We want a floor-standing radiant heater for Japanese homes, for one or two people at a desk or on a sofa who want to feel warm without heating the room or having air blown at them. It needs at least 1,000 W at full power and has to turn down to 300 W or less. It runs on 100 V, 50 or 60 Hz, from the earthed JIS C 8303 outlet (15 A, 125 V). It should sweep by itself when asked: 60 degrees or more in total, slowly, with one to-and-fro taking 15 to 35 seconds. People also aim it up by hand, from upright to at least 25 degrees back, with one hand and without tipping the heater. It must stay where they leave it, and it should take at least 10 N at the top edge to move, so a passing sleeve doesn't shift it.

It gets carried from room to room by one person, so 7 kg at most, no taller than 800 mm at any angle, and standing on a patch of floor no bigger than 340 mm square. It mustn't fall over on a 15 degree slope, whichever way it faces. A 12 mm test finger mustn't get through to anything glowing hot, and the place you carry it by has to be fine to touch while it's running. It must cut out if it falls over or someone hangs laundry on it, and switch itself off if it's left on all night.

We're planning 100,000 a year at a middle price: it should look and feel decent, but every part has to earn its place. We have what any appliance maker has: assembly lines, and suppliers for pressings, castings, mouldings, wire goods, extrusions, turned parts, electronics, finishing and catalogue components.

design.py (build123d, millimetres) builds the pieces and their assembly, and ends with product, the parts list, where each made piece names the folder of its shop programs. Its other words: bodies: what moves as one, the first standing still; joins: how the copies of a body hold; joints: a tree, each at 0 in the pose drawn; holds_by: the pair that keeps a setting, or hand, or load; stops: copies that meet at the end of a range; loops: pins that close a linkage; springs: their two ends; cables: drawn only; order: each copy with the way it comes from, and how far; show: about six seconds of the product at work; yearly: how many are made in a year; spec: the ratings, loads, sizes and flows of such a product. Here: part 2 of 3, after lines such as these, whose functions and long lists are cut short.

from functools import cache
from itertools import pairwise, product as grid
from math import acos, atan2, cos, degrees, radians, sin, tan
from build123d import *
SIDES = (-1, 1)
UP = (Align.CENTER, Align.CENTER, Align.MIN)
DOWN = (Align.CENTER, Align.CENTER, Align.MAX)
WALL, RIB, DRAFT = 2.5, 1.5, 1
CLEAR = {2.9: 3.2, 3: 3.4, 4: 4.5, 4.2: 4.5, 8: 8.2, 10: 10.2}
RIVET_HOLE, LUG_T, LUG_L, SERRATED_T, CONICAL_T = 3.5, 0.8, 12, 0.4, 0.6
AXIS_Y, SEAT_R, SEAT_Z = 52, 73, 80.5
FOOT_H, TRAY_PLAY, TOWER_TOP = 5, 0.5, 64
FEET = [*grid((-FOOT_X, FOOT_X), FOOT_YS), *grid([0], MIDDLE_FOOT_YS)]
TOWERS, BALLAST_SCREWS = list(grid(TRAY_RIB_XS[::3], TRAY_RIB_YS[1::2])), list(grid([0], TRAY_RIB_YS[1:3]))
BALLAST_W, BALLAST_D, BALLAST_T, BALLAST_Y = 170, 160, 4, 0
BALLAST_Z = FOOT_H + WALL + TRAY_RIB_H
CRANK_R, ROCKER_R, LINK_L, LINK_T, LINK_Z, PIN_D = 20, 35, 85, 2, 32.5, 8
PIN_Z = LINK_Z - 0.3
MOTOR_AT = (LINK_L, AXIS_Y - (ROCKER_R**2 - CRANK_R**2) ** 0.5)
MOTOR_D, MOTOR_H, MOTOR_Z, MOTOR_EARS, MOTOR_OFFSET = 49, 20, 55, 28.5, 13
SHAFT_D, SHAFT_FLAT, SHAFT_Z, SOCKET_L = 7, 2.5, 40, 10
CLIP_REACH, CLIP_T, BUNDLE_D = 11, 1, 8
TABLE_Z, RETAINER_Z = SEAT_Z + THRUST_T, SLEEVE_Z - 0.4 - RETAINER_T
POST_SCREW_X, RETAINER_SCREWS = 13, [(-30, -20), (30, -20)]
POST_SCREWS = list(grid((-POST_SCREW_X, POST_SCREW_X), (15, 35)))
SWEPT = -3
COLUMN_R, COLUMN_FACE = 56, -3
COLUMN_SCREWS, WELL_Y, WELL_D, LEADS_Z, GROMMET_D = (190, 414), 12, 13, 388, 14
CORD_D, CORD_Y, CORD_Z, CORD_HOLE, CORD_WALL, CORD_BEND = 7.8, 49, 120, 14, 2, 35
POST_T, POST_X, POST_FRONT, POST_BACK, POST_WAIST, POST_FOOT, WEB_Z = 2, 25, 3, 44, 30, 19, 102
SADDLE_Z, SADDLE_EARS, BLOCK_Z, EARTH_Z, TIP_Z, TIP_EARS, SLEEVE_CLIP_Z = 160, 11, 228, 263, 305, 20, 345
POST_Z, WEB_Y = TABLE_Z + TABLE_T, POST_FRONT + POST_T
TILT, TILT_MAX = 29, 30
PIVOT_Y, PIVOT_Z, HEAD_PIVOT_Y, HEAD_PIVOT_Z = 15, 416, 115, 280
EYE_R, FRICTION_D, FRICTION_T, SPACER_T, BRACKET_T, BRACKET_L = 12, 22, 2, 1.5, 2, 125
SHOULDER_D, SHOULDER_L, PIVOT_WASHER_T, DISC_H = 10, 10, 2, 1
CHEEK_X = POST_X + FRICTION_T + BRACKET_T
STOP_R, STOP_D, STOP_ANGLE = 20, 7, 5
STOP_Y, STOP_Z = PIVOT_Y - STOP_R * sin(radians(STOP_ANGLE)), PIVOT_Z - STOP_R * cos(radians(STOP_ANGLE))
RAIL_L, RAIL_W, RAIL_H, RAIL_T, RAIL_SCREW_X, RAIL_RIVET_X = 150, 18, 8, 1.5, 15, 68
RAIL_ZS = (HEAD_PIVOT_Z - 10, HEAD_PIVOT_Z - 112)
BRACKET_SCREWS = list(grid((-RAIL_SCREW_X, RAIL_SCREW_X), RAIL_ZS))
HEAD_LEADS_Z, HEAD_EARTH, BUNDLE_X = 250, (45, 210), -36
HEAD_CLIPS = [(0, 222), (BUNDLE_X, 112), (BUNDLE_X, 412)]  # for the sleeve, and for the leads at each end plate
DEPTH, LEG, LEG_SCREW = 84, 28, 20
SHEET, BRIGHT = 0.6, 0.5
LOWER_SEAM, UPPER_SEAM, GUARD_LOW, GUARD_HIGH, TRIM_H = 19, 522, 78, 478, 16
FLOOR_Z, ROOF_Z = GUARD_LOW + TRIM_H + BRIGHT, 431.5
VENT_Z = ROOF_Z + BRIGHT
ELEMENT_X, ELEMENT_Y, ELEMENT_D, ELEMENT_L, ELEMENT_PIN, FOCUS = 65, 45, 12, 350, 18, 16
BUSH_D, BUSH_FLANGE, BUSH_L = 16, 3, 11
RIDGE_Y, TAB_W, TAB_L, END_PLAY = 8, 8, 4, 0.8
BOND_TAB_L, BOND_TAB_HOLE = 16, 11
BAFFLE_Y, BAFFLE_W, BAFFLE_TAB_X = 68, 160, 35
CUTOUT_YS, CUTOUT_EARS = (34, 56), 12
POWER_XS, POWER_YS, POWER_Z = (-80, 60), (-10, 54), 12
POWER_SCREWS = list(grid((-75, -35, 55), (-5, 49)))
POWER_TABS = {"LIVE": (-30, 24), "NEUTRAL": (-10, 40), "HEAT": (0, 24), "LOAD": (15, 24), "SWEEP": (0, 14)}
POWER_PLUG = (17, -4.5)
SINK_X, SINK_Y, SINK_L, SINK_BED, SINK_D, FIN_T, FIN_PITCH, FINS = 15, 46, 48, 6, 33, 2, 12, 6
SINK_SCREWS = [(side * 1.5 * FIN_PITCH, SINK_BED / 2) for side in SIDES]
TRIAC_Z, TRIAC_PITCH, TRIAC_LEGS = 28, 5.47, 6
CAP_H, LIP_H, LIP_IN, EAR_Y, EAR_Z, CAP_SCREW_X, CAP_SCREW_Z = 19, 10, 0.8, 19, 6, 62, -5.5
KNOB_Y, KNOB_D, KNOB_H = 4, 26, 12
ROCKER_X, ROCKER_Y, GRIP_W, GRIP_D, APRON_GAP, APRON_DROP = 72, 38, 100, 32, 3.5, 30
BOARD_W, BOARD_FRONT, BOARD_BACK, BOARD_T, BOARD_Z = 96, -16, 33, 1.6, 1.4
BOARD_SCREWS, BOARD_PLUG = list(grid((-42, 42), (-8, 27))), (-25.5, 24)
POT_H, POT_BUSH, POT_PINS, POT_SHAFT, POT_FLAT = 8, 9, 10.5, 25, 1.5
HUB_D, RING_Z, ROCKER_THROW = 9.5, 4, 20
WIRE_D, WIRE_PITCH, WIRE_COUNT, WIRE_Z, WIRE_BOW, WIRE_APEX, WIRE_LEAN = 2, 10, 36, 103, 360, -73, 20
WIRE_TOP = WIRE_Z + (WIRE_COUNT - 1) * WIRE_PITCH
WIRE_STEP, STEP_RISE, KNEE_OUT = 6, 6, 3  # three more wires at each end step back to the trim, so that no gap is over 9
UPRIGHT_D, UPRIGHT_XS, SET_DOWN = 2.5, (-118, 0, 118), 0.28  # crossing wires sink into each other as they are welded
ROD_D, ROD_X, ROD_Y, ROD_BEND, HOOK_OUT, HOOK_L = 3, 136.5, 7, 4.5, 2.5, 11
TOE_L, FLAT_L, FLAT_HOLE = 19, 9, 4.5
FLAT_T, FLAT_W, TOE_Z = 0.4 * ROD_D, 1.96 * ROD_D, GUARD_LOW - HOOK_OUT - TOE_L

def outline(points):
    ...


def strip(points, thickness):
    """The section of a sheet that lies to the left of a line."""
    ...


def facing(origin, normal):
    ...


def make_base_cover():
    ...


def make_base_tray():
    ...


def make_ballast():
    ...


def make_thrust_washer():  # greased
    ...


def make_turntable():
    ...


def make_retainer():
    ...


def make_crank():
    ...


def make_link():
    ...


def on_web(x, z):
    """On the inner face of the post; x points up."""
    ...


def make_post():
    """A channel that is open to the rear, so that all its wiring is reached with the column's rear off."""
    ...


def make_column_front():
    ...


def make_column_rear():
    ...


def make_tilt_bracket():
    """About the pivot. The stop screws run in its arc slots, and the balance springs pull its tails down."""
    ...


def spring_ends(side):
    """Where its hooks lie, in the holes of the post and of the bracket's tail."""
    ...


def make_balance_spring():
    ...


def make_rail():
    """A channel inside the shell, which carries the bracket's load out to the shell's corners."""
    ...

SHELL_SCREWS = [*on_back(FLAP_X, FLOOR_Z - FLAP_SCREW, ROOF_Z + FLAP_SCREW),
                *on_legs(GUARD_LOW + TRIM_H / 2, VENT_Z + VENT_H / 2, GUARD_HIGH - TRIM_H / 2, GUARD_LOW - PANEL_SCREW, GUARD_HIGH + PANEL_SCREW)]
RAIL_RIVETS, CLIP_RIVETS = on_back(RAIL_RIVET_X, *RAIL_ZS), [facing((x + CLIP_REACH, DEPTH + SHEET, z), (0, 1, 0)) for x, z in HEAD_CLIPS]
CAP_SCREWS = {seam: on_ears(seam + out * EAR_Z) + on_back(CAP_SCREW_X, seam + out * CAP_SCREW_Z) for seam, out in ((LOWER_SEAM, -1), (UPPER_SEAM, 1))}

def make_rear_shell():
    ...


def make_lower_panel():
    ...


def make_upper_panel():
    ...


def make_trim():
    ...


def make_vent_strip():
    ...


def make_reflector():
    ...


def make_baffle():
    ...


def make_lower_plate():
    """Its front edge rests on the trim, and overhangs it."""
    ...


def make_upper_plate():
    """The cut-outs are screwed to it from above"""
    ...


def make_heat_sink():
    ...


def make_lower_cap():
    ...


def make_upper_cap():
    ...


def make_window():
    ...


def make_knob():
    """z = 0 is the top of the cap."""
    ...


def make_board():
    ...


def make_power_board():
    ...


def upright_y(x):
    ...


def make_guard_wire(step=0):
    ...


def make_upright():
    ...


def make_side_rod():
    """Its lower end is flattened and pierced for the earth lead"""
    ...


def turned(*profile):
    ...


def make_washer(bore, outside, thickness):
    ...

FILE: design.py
def make_disc_spring():
    """DIN 2093 B 20: 1.35 high when free, squeezed to 1.0. Four in series press with 660 N over 1.4 of travel."""
    return turned((5.1, -DISC_H / 2), (10, DISC_H / 2 - 0.8), (10, DISC_H / 2), (5.1, 0.8 - DISC_H / 2))

def make_rivet(grip):
    """A blind rivet, as set."""
    return turned((0.9, -grip - 3), (1.6, -grip - 3), (2.3, -grip - 1), (2.3, -grip), (1.6, -grip), (1.6, 0), (3.2, 0), (3.2, 0.3), (0.9, 1))


def make_lug(bore):
    """A ring lug; its crimp points to -y."""
    with BuildPart() as lug:
        with BuildSketch():
            Circle(bore)
            Rectangle(3, LUG_L, align=(Align.CENTER, Align.MAX))
            Circle(bore / 2, mode=Mode.SUBTRACT)
        extrude(amount=LUG_T)
        with Locations(facing((0, -LUG_L, 2), (0, 1, 0))):
            Cylinder(1.9, 5, align=UP)
    return lug.part


def make_pan_screw(d, length, head, height, point=0.12):
    with BuildPart() as screw:
        add(turned((0, -length), (d * (0.5 - point / 2), -length), (d / 2, point * d - length), (d / 2, 0), (head / 2, 0), (head / 2, height, height / 2), (0, height)))
        with BuildSketch(Plane.XY.offset(height)):
            Rectangle(head / 2, d / 5)
            Rectangle(d / 5, head / 2)
        extrude(amount=-height / 2, mode=Mode.SUBTRACT)
    return screw.part


def make_tapping_screw(d, length):
    return make_pan_screw(d, length, 1.9 * d, 0.83 * d, point=0.8)


def make_hexagon(flats, height, bore=0, collar=0):
    with BuildPart() as part:
        with BuildSketch():
            RegularPolygon(flats / 2, 6, major_radius=False)
        extrude(amount=height)
        if collar:
            Cylinder(flats / 2 - 0.5, height + collar, align=UP)
        if bore:
            Hole(bore / 2)
    return part.part


def make_socket_screw(d, length, head, height, key, shoulder=(0, 0)):
    neck, top = max(d, shoulder[0]) / 2, shoulder[1] + height
    with BuildPart() as screw:
        Cylinder(d / 2, length, align=DOWN)
        Cylinder(neck, top, align=UP)
        with Locations((0, 0, top)):
            Cylinder(head / 2, height, align=DOWN)
        add(Pos(0, 0, top - height / 2) * make_hexagon(key, height / 2), mode=Mode.SUBTRACT)
    return screw.part


def make_cord_guard():
    r, bore = CORD_HOLE / 2, CORD_D / 2 + 0.1
    return turned((bore, -1.5), (r + 0.5, -1.5), (r + 1, 0), (r, 0), (r, CORD_WALL), (r + 2, CORD_WALL), (r + 2, CORD_WALL + 2), (r, CORD_WALL + 2), (bore + 1, 24), (bore, 24))


def make_saddle():
    """It squeezes the cord by 0.8 against the post."""
    with BuildPart() as saddle:
        with BuildSketch():
            SlotCenterToCenter(2 * SADDLE_EARS, 9, rotation=90)
            with Locations((0, -SADDLE_EARS), (0, SADDLE_EARS)):
                Circle(CLEAR[3] / 2, mode=Mode.SUBTRACT)
        extrude(amount=BLOCK_H)
        Box(9, CORD_D + 6, CORD_D + 2.5, align=UP)
        with BuildSketch(Plane.YZ):
            SlotOverall(2 * (CORD_D - 0.8), CORD_D + 0.2, rotation=90)
        extrude(amount=5, both=True, mode=Mode.SUBTRACT)
    return saddle.part


def make_grommet(panel):
    r = GROMMET_D / 2
    return turned((r - 2, -1.5), (r + 2, -1.5), (r + 2, 0), (r, 0), (r, panel), (r + 1, panel), (r + 0.5, panel + 1.5), (r - 2, panel + 1.5))


def make_element():
    r = ELEMENT_D / 2
    return turned((0, -ELEMENT_PIN), (1.5, -ELEMENT_PIN), (1.5, 0), (r, 0), (r, ELEMENT_L), (1.5, ELEMENT_L), (1.5, ELEMENT_L + ELEMENT_PIN), (0, ELEMENT_L + ELEMENT_PIN))


def make_bush():
    r, bore = BUSH_D / 2, ELEMENT_D / 2 + 0.2
    return turned((bore, -BUSH_FLANGE), (r + 2, -BUSH_FLANGE, 1), (r + 2, 0), (r, 0), (r, BUSH_L), (1.7, BUSH_L), (1.7, BUSH_L - 2), (bore, BUSH_L - 2))


def make_unit(size, tabs, ears=0, hole=0, ear_t=1):
    """A switch or cut-out on z = 0: a block or a can, with 6.3 x 0.8 push-on tabs on top and two ears along x."""
    with BuildPart() as unit:
        Box(*size, align=UP) if len(size) == 3 else Cylinder(size[0] / 2, size[1], align=UP)
        with Locations(*[(x, y, size[-1]) for x, y in tabs]):
            Box(6.3, 0.8, 8, align=UP)
        if ears:
            with BuildSketch():
                SlotCenterToCenter(2 * ears, 2.2 * hole)
            extrude(amount=ear_t)
        if hole:
            with Locations(*{(-ears, 0), (ears, 0)}):
                Hole(hole / 2)
    return unit.part


def make_rocker():
    with BuildPart() as rocker:
        Box(21, 15, 2, align=UP)
        Box(19, 12.7, 11, align=DOWN)
        with BuildSketch(Plane.XZ):  # snap wings
            add(outline([(-9.5, -9), (9.5, -9), (10.4, -WALL), (-10.4, -WALL)]))
        extrude(amount=3, both=True)
        with Locations((-3.5, 0, -11), (3.5, 0, -11)):
            Box(0.8, 4.8, 6, align=DOWN)
        Box(16.6, 10.1, 8, mode=Mode.SUBTRACT)
    return rocker.part


def make_paddle():
    with BuildPart() as paddle:
        with BuildSketch(Plane.XZ):
            add(outline([(-8, 0), (0, -2), (8, 0), (7, 4), (0, 3), (-7, 4)]))
        extrude(amount=5, both=True)
    return paddle.part


def make_triac():
    """TOP3 case on z = 0; its legs point to -y."""
    with BuildPart() as triac:
        with Locations((0, -6.5)):
            Box(15.3, 21, 1.5, align=UP)
        with Locations((0, -10.5)):
            Box(15.3, 13, 4.5, align=UP)
        with BuildSketch(*[Plane.YZ.offset(n * TRIAC_PITCH) for n in (-1, 0, 1)]):  # cranked away from the heat sink
            add(strip([(-TRIAC_Z - 3, TRIAC_LEGS - 0.3), (-23, TRIAC_LEGS - 0.3), (-20, 2.7), (-16.5, 2.7)], 0.6))
        extrude(amount=0.65, both=True)
        Hole(2)
    return triac.part


def make_motor():
    """The stock 49 mm gear motor: ears 57 apart, shaft 13 off centre."""
    with BuildPart() as motor:
        Cylinder(MOTOR_D / 2, MOTOR_H, align=UP)
        with BuildSketch():
            SlotCenterToCenter(2 * MOTOR_EARS, 10, rotation=90)
            with Locations((0, -MOTOR_EARS), (0, MOTOR_EARS)):
                Circle(2, mode=Mode.SUBTRACT)
        extrude(amount=1)
        with Locations((MOTOR_D / 2 - 2, -4, 0), (MOTOR_D / 2 - 2, 4, 0)):
            Box(2.8, 0.8, 6, align=DOWN)
        with Locations((-MOTOR_OFFSET, 0)):
            Cylinder(6, 3, align=DOWN)
            Cylinder(SHAFT_D / 2 + 0.03, 16, mode=Mode.SUBTRACT)
    return motor.part


def make_lead_clip(bore):
    r = bore / 2 + CLIP_T
    with BuildPart() as clip:
        with BuildSketch():
            SlotCenterPoint((0, 4), (0, 0), 8)
            Circle(1.8, mode=Mode.SUBTRACT)
        extrude(amount=-CLIP_T)
        with Locations(Pos(0, CLIP_REACH, -r) * Rot(0, 90, 0)):
            Cylinder(r, 8)
            Hole(bore / 2)
    return clip.part


def make_shaft(diameter, flat, flat_from, flat_to, length, tapped=0):
    with BuildPart() as shaft:
        Cylinder(diameter / 2, length, align=UP)
        with Locations((flat, 0, flat_from)):
            Box(diameter, diameter, flat_to - flat_from, align=(Align.MIN, Align.CENTER, Align.MIN), mode=Mode.SUBTRACT)
        if tapped:
            Cylinder(tapped / 2, 7, align=UP, mode=Mode.SUBTRACT)
    return shaft.part


def make_potentiometer():
    with BuildPart() as pot:
        Cylinder(8, POT_H, align=UP)
        Box(13, POT_PINS + 0.5, 3, align=(Align.CENTER, Align.MIN, Align.MIN))
        Cylinder(5, POT_H + POT_BUSH, align=UP)
        with Locations((0, 0, 1)):
            Cylinder(3.03, POT_SHAFT, align=UP, mode=Mode.SUBTRACT)
    return pot.part


def make_plug():
    """JIS C 8303, 15 A 125 V: two blades 6.3 x 1.5 on 12.7 centres, and a 4.7 earth pin 11.9 from their line."""
    with BuildPart() as plug:
        with BuildSketch():
            add(outline([(-5, 0, 2), (-12, -18, 6), (-12, -32, 2), (12, -32, 2), (12, -18, 6), (5, 0, 2)]))
        extrude(amount=25)
        with Locations((-6.35, -40, 7.5), (6.35, -40, 7.5)):
            Box(1.5, 17, 6.3)
        with Locations(facing((0, -32, 7.5 + 11.9), (0, -1, 0))):
            Cylinder(2.35, 21, align=UP)
    return plug.part


# Places

FLIP = Rot(0, 180, 0)
SWEEP = Pos(0, AXIS_Y) * Rot(0, 0, SWEPT)
PIVOT = SWEEP * Pos(0, PIVOT_Y, PIVOT_Z) * Rot(-TILT, 0, 0)
HEAD = PIVOT * Pos(0, -HEAD_PIVOT_Y, -HEAD_PIVOT_Z)
FLOOR, ROOF, TOP = HEAD * Pos(0, 0, FLOOR_Z) * FLIP, HEAD * Pos(0, 0, ROOF_Z), HEAD * Pos(0, 0, UPPER_SEAM)
POT = TOP * Pos(0, KNOB_Y, BOARD_Z + BOARD_T)
POWER = HEAD * Pos(0, 0, POWER_Z + BOARD_T)
SINK = POWER * Pos(SINK_X, SINK_Y)
TRIAC = SINK * Pos(0, 0, TRIAC_Z) * Rot(90, 0, 0)
SADDLE, BLOCK, TIP = (SWEEP * on_web(0, z) for z in (SADDLE_Z, BLOCK_Z, TIP_Z))
SLEEVE_CLIP = SWEEP * on_web(CLIP_REACH, SLEEVE_CLIP_Z)
CUTOUTS = [ROOF * Pos(0, y, BRIGHT) for y in CUTOUT_YS]
ROCKERS = [TOP * Pos(side * ROCKER_X, ROCKER_Y, CAP_H) for side in SIDES]
ELEMENTS = [HEAD * Pos(side * ELEMENT_X, ELEMENT_Y, FLOOR_Z - BUSH_L + 2) for side in SIDES]
BUSHES = [plate * Pos(side * ELEMENT_X, ELEMENT_Y) for plate in (FLOOR, ROOF) for side in SIDES]
MOTOR, PLUG = Pos(*MOTOR_AT, MOTOR_Z) * Pos(MOTOR_OFFSET, 0), Pos(-361, -95) * Rot(0, 0, -50)
CLIP = MOTOR * Pos(0, MOTOR_EARS)
ROCKER_PIN = (SWEEP * Pos(0, -ROCKER_R)).position
to_rocker = ROCKER_PIN - Vector(MOTOR_AT)
CRANK = Pos(MOTOR_AT) * Rot(0, 0, degrees(atan2(to_rocker.Y, to_rocker.X) + acos((CRANK_R**2 + to_rocker.length**2 - LINK_L**2) / (2 * CRANK_R * to_rocker.length))))
CRANK_PIN = (CRANK * Pos(CRANK_R, 0)).position
LINK = Plane(CRANK_PIN, x_dir=ROCKER_PIN - CRANK_PIN, z_dir=(0, 0, 1)).location
EARTHS = [SWEEP * on_web(0, EARTH_Z) * Rot(0, 0, 90), HEAD * Pos(HEAD_EARTH[0], DEPTH, HEAD_EARTH[1]) * Rot(90, 0, 0)]
BONDS = [(HEAD * Pos(0, RIDGE_Y + BRIGHT, FLOOR_Z - BOND_TAB_HOLE) * Rot(-90, 0, 180), BRIGHT),  # on the reflector and on the guard; their thickness
         (HEAD * Pos(HOOK_L + FLAT_T / 2 - ROD_X, ROD_Y, TOE_Z + FLAT_HOLE) * Rot(0, 90, 90), FLAT_T)]
TERMINALS = [place * end for end in (Pos(0, 0, -2) * FLIP, Pos(0, 0, ELEMENT_L + ELEMENT_PIN - 7)) for place in ELEMENTS]
NUT_H = {3: 2.4, 4: 3.2}
ELEMENT_LUGS, BOND_LUGS = [place * Pos(0, 0, NUT_H[3]) for place in TERMINALS], [place * Pos(0, 0, SERRATED_T) for place, _ in BONDS]
EARTH_LUGS = [place * Pos(0, 0, 0.5 + NUT_H[4] + n * LUG_T) * Rot(0, 0, 180 * n) for place in EARTHS for n in (0, 1)]

TAB_PAIR, BLOCK_H = [(0, -5), (0, 5)], 7
BLOCK_TABS = {"live in": (-11, -15), "neutral in": (-11, -5), "motor neutral": (-11, 5), "motor": (-11, 15), "live out": (11, -15), "neutral out": (11, -5), "sweep": (11, 15)}


def on_pivot(x, y=PIVOT_Y, z=PIVOT_Z, way=1):
    """A place on each side of the post, facing out (way 1) or in."""
    return [SWEEP * facing((side * x, y, z), (side * way, 0, 0)) for side in SIDES]


def at_guard_ends(step):
    return [HEAD * Pos(0, 0, z) for z in (WIRE_Z - KNEE_OUT - step * STEP_RISE, WIRE_TOP + KNEE_OUT + step * STEP_RISE)]


def copies(piece, places):
    return [place * piece for place in places]


if __name__ == "__main__":
    short, small, medium, large = (make_tapping_screw(*size) for size in ((2.9, 6.5), (2.9, 9.5), (3.5, 9.5), (4.2, 13)))
    cutout, m3, m4 = make_unit((16, 11), TAB_PAIR, CUTOUT_EARS, CLEAR[3]), make_pan_screw(3, 6, 5.6, 2.4), make_pan_screw(4, 12, 8, 3.1)
    nut3, nut4, lock_nut = make_hexagon(5.5, NUT_H[3], bore=3), make_hexagon(7, NUT_H[4], bore=4), make_hexagon(7, NUT_H[4], bore=4, collar=1.8)
    long_m3, serrated, bundle_clip = make_pan_screw(3, 12, 5.6, 2.4), make_washer(3.2, 6, SERRATED_T), make_lead_clip(BUNDLE_D)
    pins = [Pos(pin.X, pin.Y, PIN_Z) * FLIP for pin in (CRANK_PIN, ROCKER_PIN)]
    assembly = Compound(children=[
        make_base_cover(),  # Base cover-1
        make_base_tray(),  # Base tray-1
        Pos(0, 0, BALLAST_Z) * make_ballast(),  # Ballast-1

        *copies(turned((0, -FOOT_H), (8.4, -FOOT_H), (10, 0), (0, 0)), [Pos(x, y, FOOT_H) for x, y in FEET]),  # Foot
        *copies(large, [Pos(x, y, TOWER_TOP - WALL) * FLIP for x, y in TOWERS]),  # Base screw
        *copies(large, [Pos(x, y, BALLAST_Z + BALLAST_T) for x, y in BALLAST_SCREWS]),  # Ballast screw
        MOTOR * make_motor(),  # Motor-1
        CRANK * Pos(0, 0, SHAFT_Z) * make_shaft(SHAFT_D, SHAFT_FLAT, 0, SOCKET_L + 0.5, MOTOR_Z + 8 - SHAFT_Z, tapped=3),  # Motor shaft-1
        CLIP * make_lead_clip(4),  # Lead clip-1
        *copies(medium, [MOTOR * Pos(0, -MOTOR_EARS) * FLIP, CLIP * Pos(0, 0, -CLIP_T) * FLIP]),  # Motor screw
        CRANK * make_crank(),  # Crank-1
        CRANK * Pos(0, 0, SHAFT_Z - 2) * FLIP * m3,  # Crank screw-1
        LINK * Pos(0, 0, LINK_Z) * make_link(),  # Link-1
        *copies(make_washer(4.3, 12, 1), pins),  # Link washer
        *copies(medium, [pin * Pos(0, 0, 1) for pin in pins]),  # Link screw
        Pos(0, AXIS_Y, SEAT_Z) * make_thrust_washer(),  # Thrust washer-1
        SWEEP * make_turntable(),  # Turntable-1
        SWEEP * Pos(0, 0, RETAINER_Z) * make_retainer(),  # Retainer-1
        *copies(large, [SWEEP * Pos(x, y, RETAINER_Z) * FLIP for x, y in RETAINER_SCREWS]),  # Retainer screw
        SWEEP * make_post(),  # Post-1
        *copies(make_pan_screw(4, 30, 8, 3.1), [SWEEP * Pos(x, y, RETAINER_Z) * FLIP for x, y in POST_SCREWS]),  # Post screw
        SADDLE * make_saddle(),  # Cord clamp-1
        *copies(long_m3, [SADDLE * Pos(0, side * SADDLE_EARS, BLOCK_H) for side in SIDES]),  # Clamp screw
        SWEEP * facing((0, CORD_Y, CORD_Z), (0, 1, 0)) * make_cord_guard(),  # Cord guard-1
        BLOCK * make_unit((36, 38, BLOCK_H), BLOCK_TABS.values(), hole=CLEAR[3]),  # Fused terminal block-1
        BLOCK * Pos(0, 0, BLOCK_H) * long_m3,  # Block screw-1
        SLEEVE_CLIP * Rot(180, 0, 0) * bundle_clip,  # Harness clip
        *copies(bundle_clip, [HEAD * Plane((x + CLIP_REACH, DEPTH, z), x_dir=(0, 0, -1), z_dir=(0, 1, 0)).location for x, z in HEAD_CLIPS]),  # Harness clip
        SLEEVE_CLIP * Pos(0, 0, CLIP_T) * m3,  # Clip screw-1
        *copies(make_rivet(SHEET + CLIP_T), [HEAD * place for place in CLIP_RIVETS]),  # Clip rivet
        TIP * make_unit((30, 20, 16), TAB_PAIR, TIP_EARS, CLEAR[3], 2),  # Tip-over switch-1
        *copies(m3, [TIP * Pos(side * TIP_EARS, 0, 2) for side in SIDES]),  # Switch screw
        *copies(m4, [place * FLIP * Pos(0, 0, t) for place, t in zip(EARTHS, (POST_T, SHEET))]),  # Earth screw
        *copies(make_washer(4.3, 8, 0.5), EARTHS),  # Earth washer
        *copies(nut4, [lug * Pos(0, 0, z) for lug in EARTH_LUGS[::2] for z in (-NUT_H[4], 2 * LUG_T)]),  # Earth nut
        *copies(make_lug(4.3), EARTH_LUGS),  # Earth lug
        *copies(m3, [place * FLIP * Pos(0, 0, t) for place, t in BONDS]),  # Bond screw
        *copies(serrated, [place for place, _ in BONDS]),  # Bond washer
        *copies(make_lug(3.2), BOND_LUGS),  # Bond lug
        *copies(nut3, [lug * Pos(0, 0, LUG_T) for lug in BOND_LUGS]),  # Bond nut
        SWEEP * make_column_front(),  # Column front-1
        SWEEP * make_column_rear(),  # Column rear-1
        *copies(large, [SWEEP * facing((0, WELL_Y + WALL, z), (0, 1, 0)) for z in COLUMN_SCREWS]),  # Column screw
        SWEEP * on_web(0, LEADS_Z) * FLIP * make_grommet(POST_T),  # Column grommet-1
        on_pivot(POST_X)[1] * make_washer(CLEAR[SHOULDER_D], FRICTION_D, FRICTION_T),  # Friction washer-1
        on_pivot(POST_X)[0] * make_washer(CLEAR[SHOULDER_D], FRICTION_D, SPACER_T),  # Pivot spacer-1
        on_pivot(CHEEK_X)[1] * make_washer(10.5, 20, PIVOT_WASHER_T),  # Pivot washer-1
        *copies(make_disc_spring(), [on_pivot(CHEEK_X + PIVOT_WASHER_T + (n + 0.5) * DISC_H, way=(-1) ** n)[1] for n in range(4)]),  # Disc spring
        *copies(make_socket_screw(8, 13, 16, 7, 5, (SHOULDER_D, SHOULDER_L)), on_pivot(POST_X)),  # Pivot bolt
        *copies(make_hexagon(13, 6.8, bore=8, collar=2.4), on_pivot(POST_X - POST_T, way=-1)),  # Pivot nut
        *copies(make_balance_spring(), [SWEEP * Plane(low, x_dir=Vector(0, 1, 0).cross(high - low), z_dir=high - low).location for low, high in map(spring_ends, SIDES)]),  # Balance spring
        *copies(make_socket_screw(4, 8, STOP_D, 4, 3), on_pivot(POST_X, STOP_Y, STOP_Z)),  # Stop screw
        *copies(lock_nut, on_pivot(POST_X - POST_T, STOP_Y, STOP_Z, way=-1)),  # Stop nut
        PIVOT * make_tilt_bracket(),  # Tilt bracket-1
        *copies(make_rail(), [HEAD * Pos(0, DEPTH, z) * Rot(90, 0, 0) for z in RAIL_ZS]),  # Rail
        *copies(make_pan_screw(4, 10, 8, 3.1), [HEAD * facing((x, DEPTH - RAIL_T, z), (0, -1, 0)) for x, z in BRACKET_SCREWS]),  # Bracket screw
        *copies(lock_nut, [HEAD * facing((x, DEPTH + SHEET + BRACKET_T, z), (0, 1, 0)) for x, z in BRACKET_SCREWS]),  # Bracket nut
        HEAD * make_rear_shell(),  # Rear shell-1
        HEAD * facing((0, DEPTH, HEAD_LEADS_Z), (0, 1, 0)) * make_grommet(SHEET),  # Head grommet-1
        *copies(make_rivet(SHEET + RAIL_T), [HEAD * place for place in RAIL_RIVETS]),  # Rail rivet
        *copies(serrated, [HEAD * place for place in SHELL_SCREWS]),  # Shell washer
        *copies(short, [HEAD * place * Pos(0, 0, SERRATED_T) for place in SHELL_SCREWS]),  # Shell screw
        HEAD * Pos(0, 0, POWER_Z) * make_power_board(),  # Power board-1
        *copies(make_pan_screw(3, 8, 5.6, 2.4), [SINK * Pos(x, y, -BOARD_T) * FLIP for x, y in SINK_SCREWS]),  # Sink screw
        SINK * make_heat_sink(),  # Heat sink-1
        TRIAC * make_triac(),  # Triac-1
        TRIAC * Pos(0, 0, 1.5) * m3,  # Triac screw-1
        FLOOR * make_lower_plate(),  # Lower plate-1
        ROOF * make_upper_plate(),  # Upper plate-1
        HEAD * Pos(0, 0, FLOOR_Z) * make_reflector(),  # Reflector-1
        HEAD * Pos(0, BAFFLE_Y, (FLOOR_Z + ROOF_Z) / 2) * Rot(-90, 0, 0) * make_baffle(),  # Baffle-1
        *copies(make_bush(), BUSHES),  # Bush
        *copies(make_washer(BUSH_D - 0.04, 26, 0.4), [place * Pos(0, 0, BRIGHT) for place in BUSHES]),  # Bush clip
        *copies(make_element(), ELEMENTS),  # Element
        *copies(nut3, TERMINALS + [lug * Pos(0, 0, LUG_T + CONICAL_T) for lug in ELEMENT_LUGS]),  # Element nut
        *copies(make_washer(3.2, 7, CONICAL_T), [lug * Pos(0, 0, LUG_T) for lug in ELEMENT_LUGS]),  # Element washer
        *copies(make_lug(3.2), ELEMENT_LUGS),  # Element lug
        CUTOUTS[0] * cutout,  # Thermostat-1
        CUTOUTS[1] * cutout,  # Thermal fuse-1
        *copies(short, [place * Pos(side * CUTOUT_EARS, 0, 1) for place in CUTOUTS for side in SIDES]),  # Cut-out screw
        HEAD * Pos(0, 0, VENT_Z) * make_vent_strip(),  # Vent strip-1
        *copies(make_trim(), [HEAD * Pos(0, 0, z) for z in (GUARD_LOW, GUARD_HIGH - TRIM_H)]),  # Trim
        *copies(make_guard_wire(), [HEAD * Pos(0, 0, WIRE_Z + n * WIRE_PITCH) for n in range(WIRE_COUNT)]),  # Guard wire
        *copies(make_guard_wire(1), at_guard_ends(1)),  # Guard step wire
        *copies(make_guard_wire(2), at_guard_ends(2)),  # Guard second step wire
        *copies(make_guard_wire(3), at_guard_ends(3)),  # Guard end wire
        *copies(make_upright(), [HEAD * Pos(x, upright_y(x)) for x in UPRIGHT_XS]),  # Guard upright
        *copies(make_side_rod(), [HEAD * Pos(side * ROD_X, ROD_Y) * Rot(0, 0, 90 - side * 90) for side in SIDES]),  # Guard rod
        HEAD * Pos(0, 0, GUARD_LOW) * FLIP * make_lower_panel(),  # Lower panel-1
        HEAD * Pos(0, 0, GUARD_HIGH) * make_upper_panel(),  # Upper panel-1
        HEAD * Pos(0, 0, LOWER_SEAM) * FLIP * make_lower_cap(),  # Lower cap-1
        TOP * make_upper_cap(),  # Upper cap-1
        *copies(small, [HEAD * place for places in CAP_SCREWS.values() for place in places]),  # Cap screw
        TOP * make_window(),  # Window-1
        TOP * Pos(0, 0, BOARD_Z) * make_board(),  # Control board-1
        *copies(small, [TOP * Pos(x, y, BOARD_Z) * FLIP for x, y in BOARD_SCREWS] + [POWER * Pos(x, y) for x, y in POWER_SCREWS]),  # Board screw
        POT * make_potentiometer(),  # Potentiometer-1
        POT * Pos(0, 0, 1) * make_shaft(6, POT_FLAT, POT_H + POT_BUSH, POT_SHAFT, POT_SHAFT - 1),  # Potentiometer shaft-1
        TOP * Pos(0, KNOB_Y, CAP_H) * make_knob(),  # Knob-1
        TOP * Pos(0, KNOB_Y, CAP_H + RING_Z) * make_washer(HUB_D, HUB_D + 0.8, 3),  # Knob ring-1
        ROCKERS[0] * make_rocker(),  # Main switch-1
        ROCKERS[1] * make_rocker(),  # Sweep switch-1
        ROCKERS[0] * Rot(0, ROCKER_THROW / 2, 0) * make_paddle(),  # Main paddle-1
        ROCKERS[1] * Rot(0, ROCKER_THROW / 2, 0) * make_paddle(),  # Sweep paddle-1
        PLUG * make_plug(),  # Plug-1
    ])


def named(piece, *numbers):
    return [f"{piece}-{n}" for n in numbers]


def all_of(piece, count):
    return named(piece, *range(1, count + 1))


def way(place, x, y, z):
    return list((place * Pos(x, y, z)).position - place.position)


def at(place, x=0, y=0, z=0):
    return list((place * Pos(x, y, z)).position)


def put(names, place, direction, travel):
    return {"put": names, "from": way(place, *direction), "travel": travel}


def pair(piece, place, direction, travel, first=1):
    """A left and a right copy, each from its own side."""
    x, y, z = Vector(direction).normalized()
    return [put([f"{piece}-{first + n}"], place, (side * x, y, z), travel) for n, side in enumerate(SIDES)]


def earth_steps(n):
    place = EARTHS[n - 1]
    stack = [f"Earth washer-{n}", f"Earth nut-{2 * n - 1}", *named("Earth lug", 2 * n - 1, 2 * n), f"Earth nut-{2 * n}"]
    return [put([f"Earth screw-{n}"], place, (0, 0, -1), 15), *[put([name], place, (0, 0, 1), 15) for name in stack]]


def bond_steps(n):
    place = BONDS[n - 1][0]
    return [put([f"Bond screw-{n}"], place, (0, 0, -1), 15), *[put([f"Bond {piece}-{n}"], place, (0, 0, 1), 10) for piece in ("washer", "lug", "nut")]]


def shell_steps(numbers, direction):
    return [put(named(piece, *numbers), HEAD, Vector(direction).normalized(), 15) for piece in ("Shell washer", "Shell screw")]


def terminal_steps(first, up):
    return [put(named(piece, n, n + 1), HEAD, (0, 0, up), 20) for piece, n in (*grid(("Element nut", "Element lug", "Element washer"), [first]), ("Element nut", first + 4))]


def cable(d, finish, *stops):
    """Through (body, point) stops; at each it heads from the stop before to the one after."""
    points = [Vector(point) for _, point in stops]
    ways = [(after - before).normalized() for before, after in zip(points[:1] + points, points[1:] + points[-1:])]
    return {"d": d, "finish": finish, "through": [[body, point, list(heading)] for (body, point), heading in zip(stops, ways)]}


def in_head(*points):
    return [("head", at(HEAD, *point)) for point in points]


def in_column(*points):
    return [("column", at(SWEEP, *point)) for point in points]


def duct(lane, low, high):
    """Up behind the baffle, in one of six lanes: bunched in the clips, which keep it off the end plates, and spread over the rails."""
    x, y = BUNDLE_X - 2.6 * cos(radians(60 * lane + 15)), DEPTH - BUNDLE_D / 2 - CLIP_T - 2.6 * sin(radians(60 * lane + 15))
    stops = [(x, y, z) for z in (FLOOR_Z - 6, *[clip + end for _, clip in HEAD_CLIPS[1:] for end in (-6, 6)], ROOF_Z + 8)]
    stops += [(BUNDLE_X + 4 * lane - 10, DEPTH - 11.5, z + end) for z in RAIL_ZS for end in (-14, 14)]
    return in_head(*[stop for stop in sorted(stops, key=lambda stop: stop[2]) if low <= stop[2] <= high])


def past_well(x, y=16):
    return in_column((x, y, COLUMN_SCREWS[0] - 8), (x, y, COLUMN_SCREWS[0] + 10))


def on_block(tab):
    return [("column", at(BLOCK, *BLOCK_TABS[tab], BLOCK_H + 8))]

def on_power(tab):
    """Up from a push-on tab, with slack to lower the cap."""
    x, y = POWER_TABS[tab]
    return [("head", at(POWER, x, y, 10)), ("head", at(POWER, x, y, 32)), ("head", at(POWER, x - 22, y - 8, 50))]


def crimp(body, lug):
    return [(body, at(lug, 0, -LUG_L, 2))]


def to_motor(side):
    """Under the post's web, down the turntable's duct and through the clip."""
    through_clip = [at(CLIP, along, CLIP_REACH + side, -3) for along in (-50, -6, 6)]
    return [*past_well(17 + 2 * side)[::-1], *in_column((17 + 2 * side, 20, 160), (12 + 2 * side, 14, 112), (side, 3, 92), (2 * side, 0, RETAINER_Z - 8)),
            *[("base", point) for point in (*through_clip, at(MOTOR, MOTOR_D / 2 + 2 * side, 22, -10), at(MOTOR, MOTOR_D / 2 - 2, 4 * side, -6))]]


WORLD = Location()
TIP_TABS = [[("column", at(TIP, *tab, 24))] for tab in TAB_PAIR]
CUTOUT_TABS = [[("head", at(place, *tab, 19))] for place in CUTOUTS for tab in TAB_PAIR]
ROCKER_TABS = [[("head", at(place, x, 0, -17))] for place in ROCKERS for x in (-3.5, 3.5)]
ELEMENT_FEET, ELEMENT_TOPS = ([crimp("head", lug) for lug in lugs] for lugs in (ELEMENT_LUGS[:2], ELEMENT_LUGS[2:]))

POST_EARTHS, SHELL_EARTHS, BOND_EARTHS = ([crimp(body, lug) for lug in lugs] for body, lugs in (("column", EARTH_LUGS[:2]), ("head", EARTH_LUGS[2:]), ("head", BOND_LUGS)))
CLAMPED_Y = WEB_Y + 3.5
# The cord hangs from its guard in a loop of three times its size in radius; past the clamp, its stripped end stands off the post.
CORD = [*[("base", point) for point in (at(PLUG, z=12), (-306, -49, 4), (-253, 7, 4), (-239, 66, 8), (-224, 87, 22), (-201, 88, 40), (-158, 59, 79), (-120, 70, 94))],
        *in_column((-60, 74, 90), (-39, 103, 91), (-25, 111, 98), (-11, 108, 108), (-2, 95, 116), *[(0, CORD_Y + y, CORD_Z) for y in (24, 9)]),
        *in_column(*[(0, CLAMPED_Y + CORD_BEND * (1 - sin(radians(a))), CORD_Z + CORD_BEND * (1 - cos(radians(a)))) for a in range(0, 91, 18)]),
        *in_column(*[(0, CLAMPED_Y + y, SADDLE_Z + z) for y, z in ((0, 5), (1.5, 13), (4.5, 21))])]
SLEEVE = [*in_column(*[(0, WEB_Y + 5, SLEEVE_CLIP_Z + z) for z in (-8, 5)], (0, 30, LEADS_Z - 18), (0, 22, LEADS_Z - 2), (0, WEB_Y, LEADS_Z), (0, COLUMN_FACE, LEADS_Z + 2)),
          *in_head((0, DEPTH + 4, HEAD_LEADS_Z), (0, DEPTH - 6, HEAD_LEADS_Z - 2), (0, DEPTH - 8, HEAD_LEADS_Z - 12), *[(0, DEPTH - 5, HEAD_CLIPS[0][1] + z) for z in (5, -8)])]
HOT, COLD, EARTH, THIN = (2.6, "white silicone"), (2.6, "blue silicone"), (2.6, "green and yellow silicone"), (1.8, "grey silicone")
STEP_WIRES = [f"Guard {piece} wire-{n}" for n in (1, 2) for piece in ("step", "second step", "end")]
WIRES = all_of("Guard wire", WIRE_COUNT) + STEP_WIRES
PIVOT_PARTS = ["Friction washer-1", "Pivot spacer-1", "Pivot washer-1", *all_of("Disc spring", 4), *[f"{piece}-{n}" for piece in ("Pivot bolt", "Pivot nut", "Stop screw", "Stop nut") for n in (1, 2)]]

GUARD_STEPS = [{"put": all_of("Guard rod", 2) + all_of("Guard upright", 3)}, put(WIRES, HEAD, (0, -1, 0), 80)]
RADIATOR_STEPS = [
    {"put": ["Lower plate-1"]}, put(named("Bush", 1, 2), HEAD, (0, 0, 1), 20), put(named("Bush clip", 1, 2), HEAD, (0, 0, -1), 20),
    put(["Reflector-1", "Baffle-1", *all_of("Element", 2)], HEAD, (0, 0, 1), 40), *terminal_steps(1, -1),
    {"group": "roof", "steps": [
        {"put": ["Upper plate-1"]}, put(named("Bush", 3, 4), HEAD, (0, 0, -1), 20),
        put([*named("Bush clip", 3, 4), "Thermostat-1", "Thermal fuse-1"], HEAD, (0, 0, 1), 20), put(all_of("Cut-out screw", 4), HEAD, (0, 0, 1), 25)]},
    put(["@roof"], HEAD, (0, 0, 1), 40), *terminal_steps(3, 1)]
TOP_STEPS = [
    {"put": ["Upper cap-1"]}, put(["Window-1"], HEAD, (0, -1, 0), 10), put(["Main switch-1", "Main paddle-1", "Sweep switch-1", "Sweep paddle-1"], HEAD, (0, 0, 1), 25),
    {"group": "board", "steps": [{"put": ["Control board-1"]}, put(["Potentiometer-1", "Potentiometer shaft-1"], HEAD, (0, 0, 1), 10)]},
    put(["@board"], HEAD, (0, 0, -1), 45), put(all_of("Board screw", 4), HEAD, (0, 0, -1), 25),
    {"group": "dial", "steps": [{"put": ["Knob-1"]}, put(["Knob ring-1"], HEAD, (0, 0, -1), 10)]}, put(["@dial"], HEAD, (0, 0, 1), 20)]
BOTTOM_STEPS = [
    {"put": ["Lower cap-1"]},
    {"group": "power", "steps": [
        {"put": ["Power board-1"]},
        {"group": "sink", "steps": [{"put": ["Heat sink-1"]}, put(["Triac-1"], HEAD, (0, -1, 0), 15), put(["Triac screw-1"], HEAD, (0, -1, 0), 15)]},
        put(["@sink"], HEAD, (0, 0, 1), 15), put(all_of("Sink screw", 2), HEAD, (0, 0, -1), 15)]},
    put(["@power"], HEAD, (0, 0, 1), 30), put(named("Board screw", *range(5, 11)), HEAD, (0, 0, 1), 60)]
HEAD_STEPS = [
    {"put": ["Rear shell-1"]}, put(["Head grommet-1"], HEAD, (0, 1, 0), 10), put(all_of("Rail", 2) + named("Harness clip", 2, 3, 4), HEAD, (0, -1, 0), 90),
    put(all_of("Rail rivet", 4) + all_of("Clip rivet", 3), HEAD, (0, 1, 0), 15),
    put(["Tilt bracket-1"], HEAD, (0, 1, 0), 20), put(all_of("Bracket screw", 4), HEAD, (0, -1, 0), 90), put(all_of("Bracket nut", 4), HEAD, (0, 1, 0), 15),
    *earth_steps(2),
    {"group": "radiator", "steps": RADIATOR_STEPS}, put(["@radiator"], HEAD, (0, -1, 0), 90), *shell_steps(range(1, 5), (0, 1, 0)), *bond_steps(1),
    put(["Vent strip-1", "Trim-1"], HEAD, (0, -1, 0), 60), put(["Trim-2"], HEAD, (0, -1, 0), 60),
    {"group": "guard", "steps": GUARD_STEPS}, put(["@guard"], HEAD, (0, -1, 0), 60), *bond_steps(2),
    put(["Lower panel-1"], HEAD, (0, 0, -1), 75), put(["Upper panel-1"], HEAD, (0, 0, 1), 60),
    *shell_steps(range(5, 15, 2), (-1, 1, 0)), *shell_steps(range(6, 15, 2), (1, 1, 0)),
    {"group": "bottom", "steps": BOTTOM_STEPS}, put(["@bottom"], HEAD, (0, 0, -1), 60), {"group": "top", "steps": TOP_STEPS}, put(["@top"], HEAD, (0, 0, 1), 40),
    *pair("Cap screw", HEAD, (1, 0, 0), 15), *pair("Cap screw", HEAD, (1, 0, 0), 15, 5), put(named("Cap screw", 3, 4, 7, 8), HEAD, (0, 1, 0), 15)]
HEAD_COPIES = [
    "Tilt bracket-1", "Rear shell-1", "Head grommet-1", "Heat sink-1", "Triac-1", "Triac screw-1", "Lower plate-1", "Upper plate-1", "Reflector-1", "Baffle-1",
    "Thermostat-1", "Thermal fuse-1", "Vent strip-1", "Lower panel-1", "Upper panel-1", "Lower cap-1", "Upper cap-1", "Window-1", "Control board-1", "Power board-1",
    "Potentiometer-1", "Main switch-1", "Sweep switch-1", "Earth screw-2", "Earth washer-2", *named("Earth nut", 3, 4), *named("Earth lug", 3, 4), *named("Harness clip", 2, 3, 4), *WIRES,
    *[name for piece, count in {"Bracket screw": 4, "Bracket nut": 4, "Rail": 2, "Rail rivet": 4, "Clip rivet": 3, "Shell screw": 14, "Shell washer": 14, "Sink screw": 2,
                                "Bush": 4, "Bush clip": 4, "Element": 2, "Element nut": 8, "Element lug": 4, "Element washer": 4, "Cut-out screw": 4, "Trim": 2,
                                "Bond screw": 2, "Bond washer": 2, "Bond lug": 2, "Bond nut": 2,
                                "Guard upright": 3, "Guard rod": 2, "Cap screw": 8, "Board screw": 10}.items() for name in all_of(piece, count)]]


def made(folder, material, finish):
    return {"folder": folder, "material": material, "finish": finish}


def bought(name, material, finish, grams, **more):
    return {"bought": name, "material": material, "finish": finish, "grams": grams, **more}


WHITE, PAINT, CREAM = "#f3f1f4 plastic", "#f5f4ef paint", "#d9d6c8 plastic"
MOTOR_NAME = "synchronous gear motor 100 V 4 W 2.5 rpm 0.7 N m, 49 mm, with slip clutch"
POT_NAME, ROCKER_NAME = "potentiometer 10k 0.2 W, 16 mm, 6 mm plastic D-shaft", "snap-in rocker switch 125 V 15 A, 21 x 15"

product = {
    "name": "Far-infrared pedestal heater",
    "yearly": 100000,
    "pieces": {
        "Base cover": made("base_cover", "ABS V0", WHITE),
        "Base tray": made("base_tray", "ABS V0", "grey plastic"),
        "Ballast": made("ballast", "galvanised steel DX51D", "zinc steel"),
        "Thrust washer": made("thrust_washer", "acetal (POM)", "white plastic"),
        "Turntable": made("turntable", "PA6-GF30", "black plastic"),
        "Retainer": made("retainer", "galvanised steel DX51D", "zinc steel"),
        "Crank": made("crank", "acetal (POM)", "white plastic"),
        "Link": made("link", "galvanised steel DX51D", "zinc steel"),
        "Post": made("post", "galvanised steel DX51D", "zinc steel"),
        "Column front": made("column_front", "PC-ABS V0", WHITE),
        "Column rear": made("column_rear", "PC-ABS V0", WHITE),
        "Tilt bracket": made("tilt_bracket", "galvanised steel DX51D", "zinc steel"),
        "Balance spring": made("balance_spring", "spring steel", "blackened steel"),
        "Rail": made("rail", "galvanised steel DX51D", "zinc steel"),
        "Rear shell": made("rear_shell", "steel DC01", PAINT),
        "Lower panel": made("lower_panel", "steel DC01", PAINT),
        "Upper panel": made("upper_panel", "steel DC01", PAINT),
        "Trim": made("trim", "stainless steel 430", "polished stainless steel"),
        "Vent strip": made("vent_strip", "stainless steel 430", "polished stainless steel"),
        "Lower plate": made("lower_plate", "stainless steel 430", "polished stainless steel"),
        "Upper plate": made("upper_plate", "stainless steel 430", "polished stainless steel"),
        "Reflector": made("reflector", "aluminium 1050-H14", "polished aluminium"),
        "Baffle": made("baffle", "aluminium 1050-H14", "aluminium"),
        "Heat sink": made("heat_sink", "aluminium 6063-T6", "aluminium"),
        "Guard wire": made("guard_wire", "mild steel S235", "chrome"),  # all the guard is cold-drawn mild steel, of 400 MPa yield
        "Guard step wire": made("guard_step_wire", "mild steel S235", "chrome"),
        "Guard second step wire": made("guard_second_step_wire", "mild steel S235", "chrome"),
        "Guard end wire": made("guard_end_wire", "mild steel S235", "chrome"),
        "Guard upright": made("guard_upright", "mild steel S235", "chrome"),
        "Guard rod": made("guard_rod", "mild steel S235", "chrome"),
        "Lower cap": made("lower_cap", "PC V0", "#e9e7ee plastic"),
        "Upper cap": made("upper_cap", "PC V0", "#e9e7ee plastic"),
        "Window": made("window", "PC V0", "#b9bcc2 plastic"),  # translucent grey
        "Knob": made("knob", "PC V0", WHITE),
        "Control board": made("control_board", "FR4", "green"),
        "Power board": made("power_board", "FR4", "green"),
        "Element": bought("sheathed heating element 100 V 550 W, 12 x 350, ceramic coated", "stainless steel 304", "#38343a paint", 150,
                          threads=[{"male": True, "d": 3, "pitch": 0.5, "from": [0, 0, z], "to": [0, 0, z + pin]} for z, pin in ((0, -ELEMENT_PIN), (ELEMENT_L, ELEMENT_PIN))]),
        "Bush": bought("steatite end bush 16 x 14", "ceramic", "#f1eee2 plastic", 5),
        "Bush clip": bought("push-on retaining clip 16", "spring steel", "zinc steel", 1, flexible=True),
        "Thermostat": bought("bimetal disc thermostat 125 V 15 A, opens at 110 C", "bakelite", "black plastic", 6),
        "Thermal fuse": bought("one-shot disc thermal fuse cut-out 125 V 15 A, 150 C", "ceramic", "white plastic", 6),
        "Triac": bought("triac BTA26-600BW 25 A, snubberless, insulated TOP3", "bakelite", "black plastic", 5),
        **{piece: bought(ROCKER_NAME, "PA6", "white plastic", 4) for piece in ("Main switch", "Sweep switch")},
        **{piece: bought(ROCKER_NAME, "PA6", "white plastic", 1) for piece in ("Main paddle", "Sweep paddle")},
        "Potentiometer": bought(POT_NAME, "PBT-GF30", "black plastic", 5),
        "Knob ring": bought("knob spring ring clip 9.5 x 3", "spring steel", "blackened steel", 0.4, flexible=True),
        "Potentiometer shaft": bought(POT_NAME, "PBT-GF30", "black plastic", 1),
        "Tip-over switch": bought("pendulum tip-over switch 125 V 15 A, opens at 45 degrees", "bakelite", "black plastic", 15),
        "Fused terminal block": bought("three-pole terminal block with fuse 125 V 15 A", "PA6", "white plastic", 18),
        "Motor": bought(MOTOR_NAME, "mild steel S235", "zinc steel", 100),
        "Motor shaft": bought(MOTOR_NAME, "mild steel S235", "steel", 5, threads=[{"male": False, "d": 3, "pitch": 0.5, "from": [0, 0, 0], "to": [0, 0, 7]}]),
        "Plug": bought("mains plug JIS C 8303, two blades and earth pin, 125 V 15 A", "PVC", CREAM, 30),
        "Friction washer": bought("fibre friction washer 10.2 x 22 x 2", "phenolic laminate", "brown plastic", 1),
        "Pivot spacer": bought("fibre washer 10.2 x 22 x 1.5", "phenolic laminate", "brown plastic", 0.8),
        "Disc spring": bought("disc spring DIN 2093 B 20", "spring steel", "blackened steel", 1.5),
        "Pivot bolt": bought("shoulder screw ISO 7379 10 x 10, M8", "alloy steel 42CrMo4", "blackened steel", 21,
                             threads=[{"male": True, "d": 8, "pitch": 1.25, "from": [0, 0, 0], "to": [0, 0, -13]}]),
        **{piece: bought("serrated lock washer DIN 6798 A3.2", "spring steel", "zinc steel", 0.06) for piece in ("Shell washer", "Bond washer")},
        "Element washer": bought("conical spring washer DIN 6796 M3, drawn flat", "stainless spring steel 301", "stainless steel", 0.2),
        "Earth washer": bought("serrated lock washer DIN 6798 A4.3", "spring steel", "zinc steel", 0.2),
        "Earth lug": bought("ring lug M4", "copper", "tin", 1),
        **{piece: bought("nickel-plated ring lug M3", "mild steel S235", "nickel", 1) for piece in ("Element lug", "Bond lug")},
        **{piece: bought("blind rivet ISO 15983 3.2 x 6", "stainless steel 304", "stainless steel", 0.5, set=True) for piece in ("Rail rivet", "Clip rivet")},
        "Link washer": bought("washer DIN 9021 M4", "mild steel S235", "zinc steel", 1),
        "Head grommet": bought("grommet 14 x 10, for sheet of 0.6", "silicone", "white rubber", 1),
        "Column grommet": bought("grommet 14 x 10, for sheet of 2", "silicone", "white rubber", 1),
        "Lead clip": bought("nylon cable clamp, P-clip 4", "PA6", "white plastic", 0.3),
        "Harness clip": bought("stainless cable clamp, P-clip 8", "stainless steel 304", "stainless steel", 2),
        "Cord clamp": bought("nylon saddle cord clamp for 8 mm cord", "PA6", "white plastic", 2),
        "Cord guard": bought("cord grommet with bend guard 14 x 8", "rubber", "white rubber", 2),
        **{piece: {"bought": size} for size, pieces in {
            "TAPPING 4.2x13": ("Base screw", "Column screw", "Ballast screw", "Retainer screw"),
            "TAPPING 3.5x9.5": ("Motor screw", "Link screw"), "TAPPING 2.9x9.5": ("Cap screw", "Board screw"), "TAPPING 2.9x6.5": ("Shell screw", "Cut-out screw"),
            "ISO7045 M3x6": ("Crank screw", "Triac screw", "Bond screw", "Clip screw", "Switch screw"),  # the crank's is thread-locked
            "ISO7045 M3x8": ("Sink screw",), "ISO7045 M3x12": ("Block screw", "Clamp screw"), "ISO7045 M4x10": ("Bracket screw",), "ISO7045 M4x12": ("Earth screw",),
            "ISO7045 M4x30": ("Post screw",),  # thread-locked
            "ISO4762 M4x8": ("Stop screw",), "ISO4032 M3": ("Element nut", "Bond nut"), "ISO4032 M4": ("Earth nut",),
            "ISO10511 M4": ("Stop nut", "Bracket nut"), "ISO7040 M8": ("Pivot nut",), "ISO7089 M10": ("Pivot washer",), "FOOT 20x5": ("Foot",),
        }.items() for piece in pieces},
    },
    "bodies": {
        "base": ["Base cover-1"],
        "column": ["Turntable-1", "Retainer-1", "Post-1", "Column front-1", "Column rear-1", "Column grommet-1", "Cord guard-1", "Cord clamp-1", "Fused terminal block-1",
                   "Block screw-1", "Tip-over switch-1", "Link washer-2", "Link screw-2", "Harness clip-1", "Clip screw-1", "Earth screw-1", "Earth washer-1",
                   *all_of("Post screw", 4), *PIVOT_PARTS,
                   *[f"{piece}-{n}" for piece in ("Switch screw", "Retainer screw", "Clamp screw", "Column screw", "Earth nut", "Earth lug", "Balance spring") for n in (1, 2)]],
        "head": HEAD_COPIES,
        "crank": ["Motor shaft-1", "Crank-1", "Crank screw-1", "Link washer-1", "Link screw-1"],
        "link": ["Link-1"],
        "knob": ["Potentiometer shaft-1", "Knob-1", "Knob ring-1"],
        "main paddle": ["Main paddle-1"],
        "sweep paddle": ["Sweep paddle-1"],
    },
    "joins": [
        *[[name, rod, "weld"] for name in WIRES for rod in all_of("Guard rod", 2) + all_of("Guard upright", 3)],  # resistance welds at all crossings
        *[[f"Bush clip-{n}", f"Bush-{n}", "clamp"] for n in range(1, 5)],
        *[[f"Clip rivet-{n}", held, "stake"] for n in (1, 2, 3) for held in (f"Harness clip-{n + 1}", "Rear shell-1")],
        *[[foot, "Base tray-1", "glue"] for foot in all_of("Foot", len(FEET))], ["Friction washer-1", "Post-1", "glue"], ["Pivot spacer-1", "Post-1", "glue"],
        ["Window-1", "Upper cap-1", "glue"], ["Main switch-1", "Upper cap-1", "snap"], ["Sweep switch-1", "Upper cap-1", "snap"],
        ["Potentiometer-1", "Control board-1", "solder"], ["Triac-1", "Power board-1", "solder"], ["Knob ring-1", "Knob-1", "clamp"],
        ["Knob-1", "Potentiometer shaft-1", "press"],  # pushed on; the ring's spring grips and the flat drives
    ],
    "joints": [
        {"name": "crank", "type": "hinge", "on": "base", "moves": "crank", "at": at(CRANK, z=MOTOR_Z), "axis": [0, 0, 1]},
        {"name": "link", "type": "hinge", "on": "crank", "moves": "link", "at": at(LINK, z=LINK_Z + LINK_T / 2), "axis": [0, 0, 1]},
        {"name": "sweep", "type": "hinge", "on": "base", "moves": "column", "at": at(SWEEP, z=SEAT_Z - 8), "axis": [0, 0, 1]},
        {"name": "tilt", "type": "hinge", "on": "column", "moves": "head", "at": at(PIVOT), "axis": way(PIVOT, -1, 0, 0), "range": [-TILT, TILT_MAX - TILT],
         "holds_by": ["Friction washer-1", "Tilt bracket-1"]},
        {"name": "power", "type": "hinge", "on": "head", "moves": "knob", "at": at(POT, z=POT_H / 2), "axis": way(POT, 0, 0, -1), "range": [-150, 150]},
        *[{"name": f"{name} switch", "type": "hinge", "on": "head", "moves": f"{name} paddle", "at": at(place), "axis": way(place, 0, 1, 0), "range": [-ROCKER_THROW, 0]}
          for name, place in zip(("main", "sweep"), ROCKERS)],
    ],
    "loops": [{"between": ["link", "column"], "at": at(LINK, LINK_L, 0, LINK_Z + LINK_T / 2), "axis": [0, 0, 1]}],
    "stops": [{"joint": "tilt", "at": end, "between": ["Tilt bracket-1", "Stop screw-1"]} for end in (-TILT, TILT_MAX - TILT)],
    "springs": [{"copy": f"Balance spring-{n}", "from": ["column", at(SWEEP, *low)], "to": ["head", at(SWEEP, *high)]} for n, (low, high) in enumerate(map(spring_ends, SIDES), 1)],
    "cables": [
        cable(CORD_D, CREAM, *CORD),
        cable(*HOT, CORD[-1], *past_well(-15), *on_block("live in")),
        cable(*COLD, CORD[-1], *past_well(-11), *in_column((-8, 26, 208)), *on_block("neutral in")),
        cable(*EARTH, CORD[-1], *past_well(11), *in_column((10, 30, 215), (9, 28, 240)), *POST_EARTHS[1]),
        cable(*THIN, *on_block("motor"), *to_motor(1)),
        cable(*THIN, *on_block("motor neutral"), *to_motor(-1)),
        cable(*HOT, *on_block("live out"), *in_column((-14, 28, 262), (-10, 34, 292)), *TIP_TABS[0]),
        # Four cores cross the tilt joint in a glass-braided silicone sleeve, which is clamped at both ends and slides in the post's grommet.
        cable(BUNDLE_D, "white silicone", *SLEEVE),
        cable(*HOT, *TIP_TABS[1], *in_column((5, 30, 322)), SLEEVE[0]),
        cable(*COLD, *on_block("neutral out"), *in_column((-10, 24, 258), (-15, 14, 285), (-14, 12, 322)), SLEEVE[0]),
        cable(*EARTH, *POST_EARTHS[0], *in_column((14, 12, 286), (14, 12, 322)), SLEEVE[0]),
        cable(*THIN, *on_block("sweep"), *in_column((18, 20, 262), (18, 16, 322)), SLEEVE[0]),
        cable(*EARTH, SLEEVE[-1], *in_head((12, DEPTH - 7, 192), (36, DEPTH - 7, 188)), *SHELL_EARTHS[0]),
        cable(*EARTH, *SHELL_EARTHS[1], *in_head((30, DEPTH - 13, 236), (-8, DEPTH - 13, 205)), *duct(5, 0, 200)[::-1], *in_head((-24, 44, 72)), *BOND_EARTHS[0]),
        cable(*EARTH, *BOND_EARTHS[0], *in_head((-30, 4, 62), (-105, 8, 44)), *BOND_EARTHS[1]),
        cable(*HOT, SLEEVE[-1], *in_head((-14, DEPTH - 8, 206)), *duct(4, 240, 460), *in_head((-56, 60, 495)), *ROCKER_TABS[0]),
        cable(*HOT, *ROCKER_TABS[1], *in_head((-40, 28, 485)), *CUTOUT_TABS[0]),
        cable(*HOT, *CUTOUT_TABS[1], *in_head((8, 45, 460)), *CUTOUT_TABS[2]),
        cable(*HOT, *CUTOUT_TABS[3], *in_head((-20, 70, 466)), *duct(2, 0, 460)[::-1], *on_power("LIVE")[::-1]),
        cable(*COLD, SLEEVE[-1], *in_head((-14, DEPTH - 10, 198)), *duct(4, 0, 200)[::-1], *on_power("NEUTRAL")[::-1]),
        cable(*HOT, *on_power("HEAT"), *duct(1, 0, 460), *in_head((-42, 52, 468), (-55, 22, 462)), *ELEMENT_TOPS[0]),
        cable(*HOT, *ELEMENT_TOPS[0], *in_head((-55, 16, 458), (55, 16, 458)), *ELEMENT_TOPS[1]),
        cable(*HOT, *ELEMENT_FEET[0], *in_head((-55, 22, 76), (55, 22, 76)), *ELEMENT_FEET[1]),
        cable(*HOT, *ELEMENT_FEET[1], *in_head((56, 18, 70)), *on_power("LOAD")[1::-1]),
        cable(*THIN, *on_power("SWEEP"), *duct(3, 0, 460), *in_head((45, 50, 495)), *ROCKER_TABS[2]),
        cable(*THIN, *ROCKER_TABS[3], *in_head((50, 62, 495)), *duct(5, 240, 460)[::-1], *in_head((-12, DEPTH - 4, 208)), SLEEVE[-1]),
        cable(3.5, "grey silicone", ("head", at(POWER, *POWER_PLUG, 7)), *in_head((10, -4, 45), (-42, 10, 62), (-46, 56, 72)), *duct(0, 0, 460),  # five cores at 5 V, plugged at both ends
              *in_head((BOARD_PLUG[0], 62, UPPER_SEAM)), ("head", at(TOP, BOARD_PLUG[0], BOARD_BACK, BOARD_Z + BOARD_T + 3))),
    ],
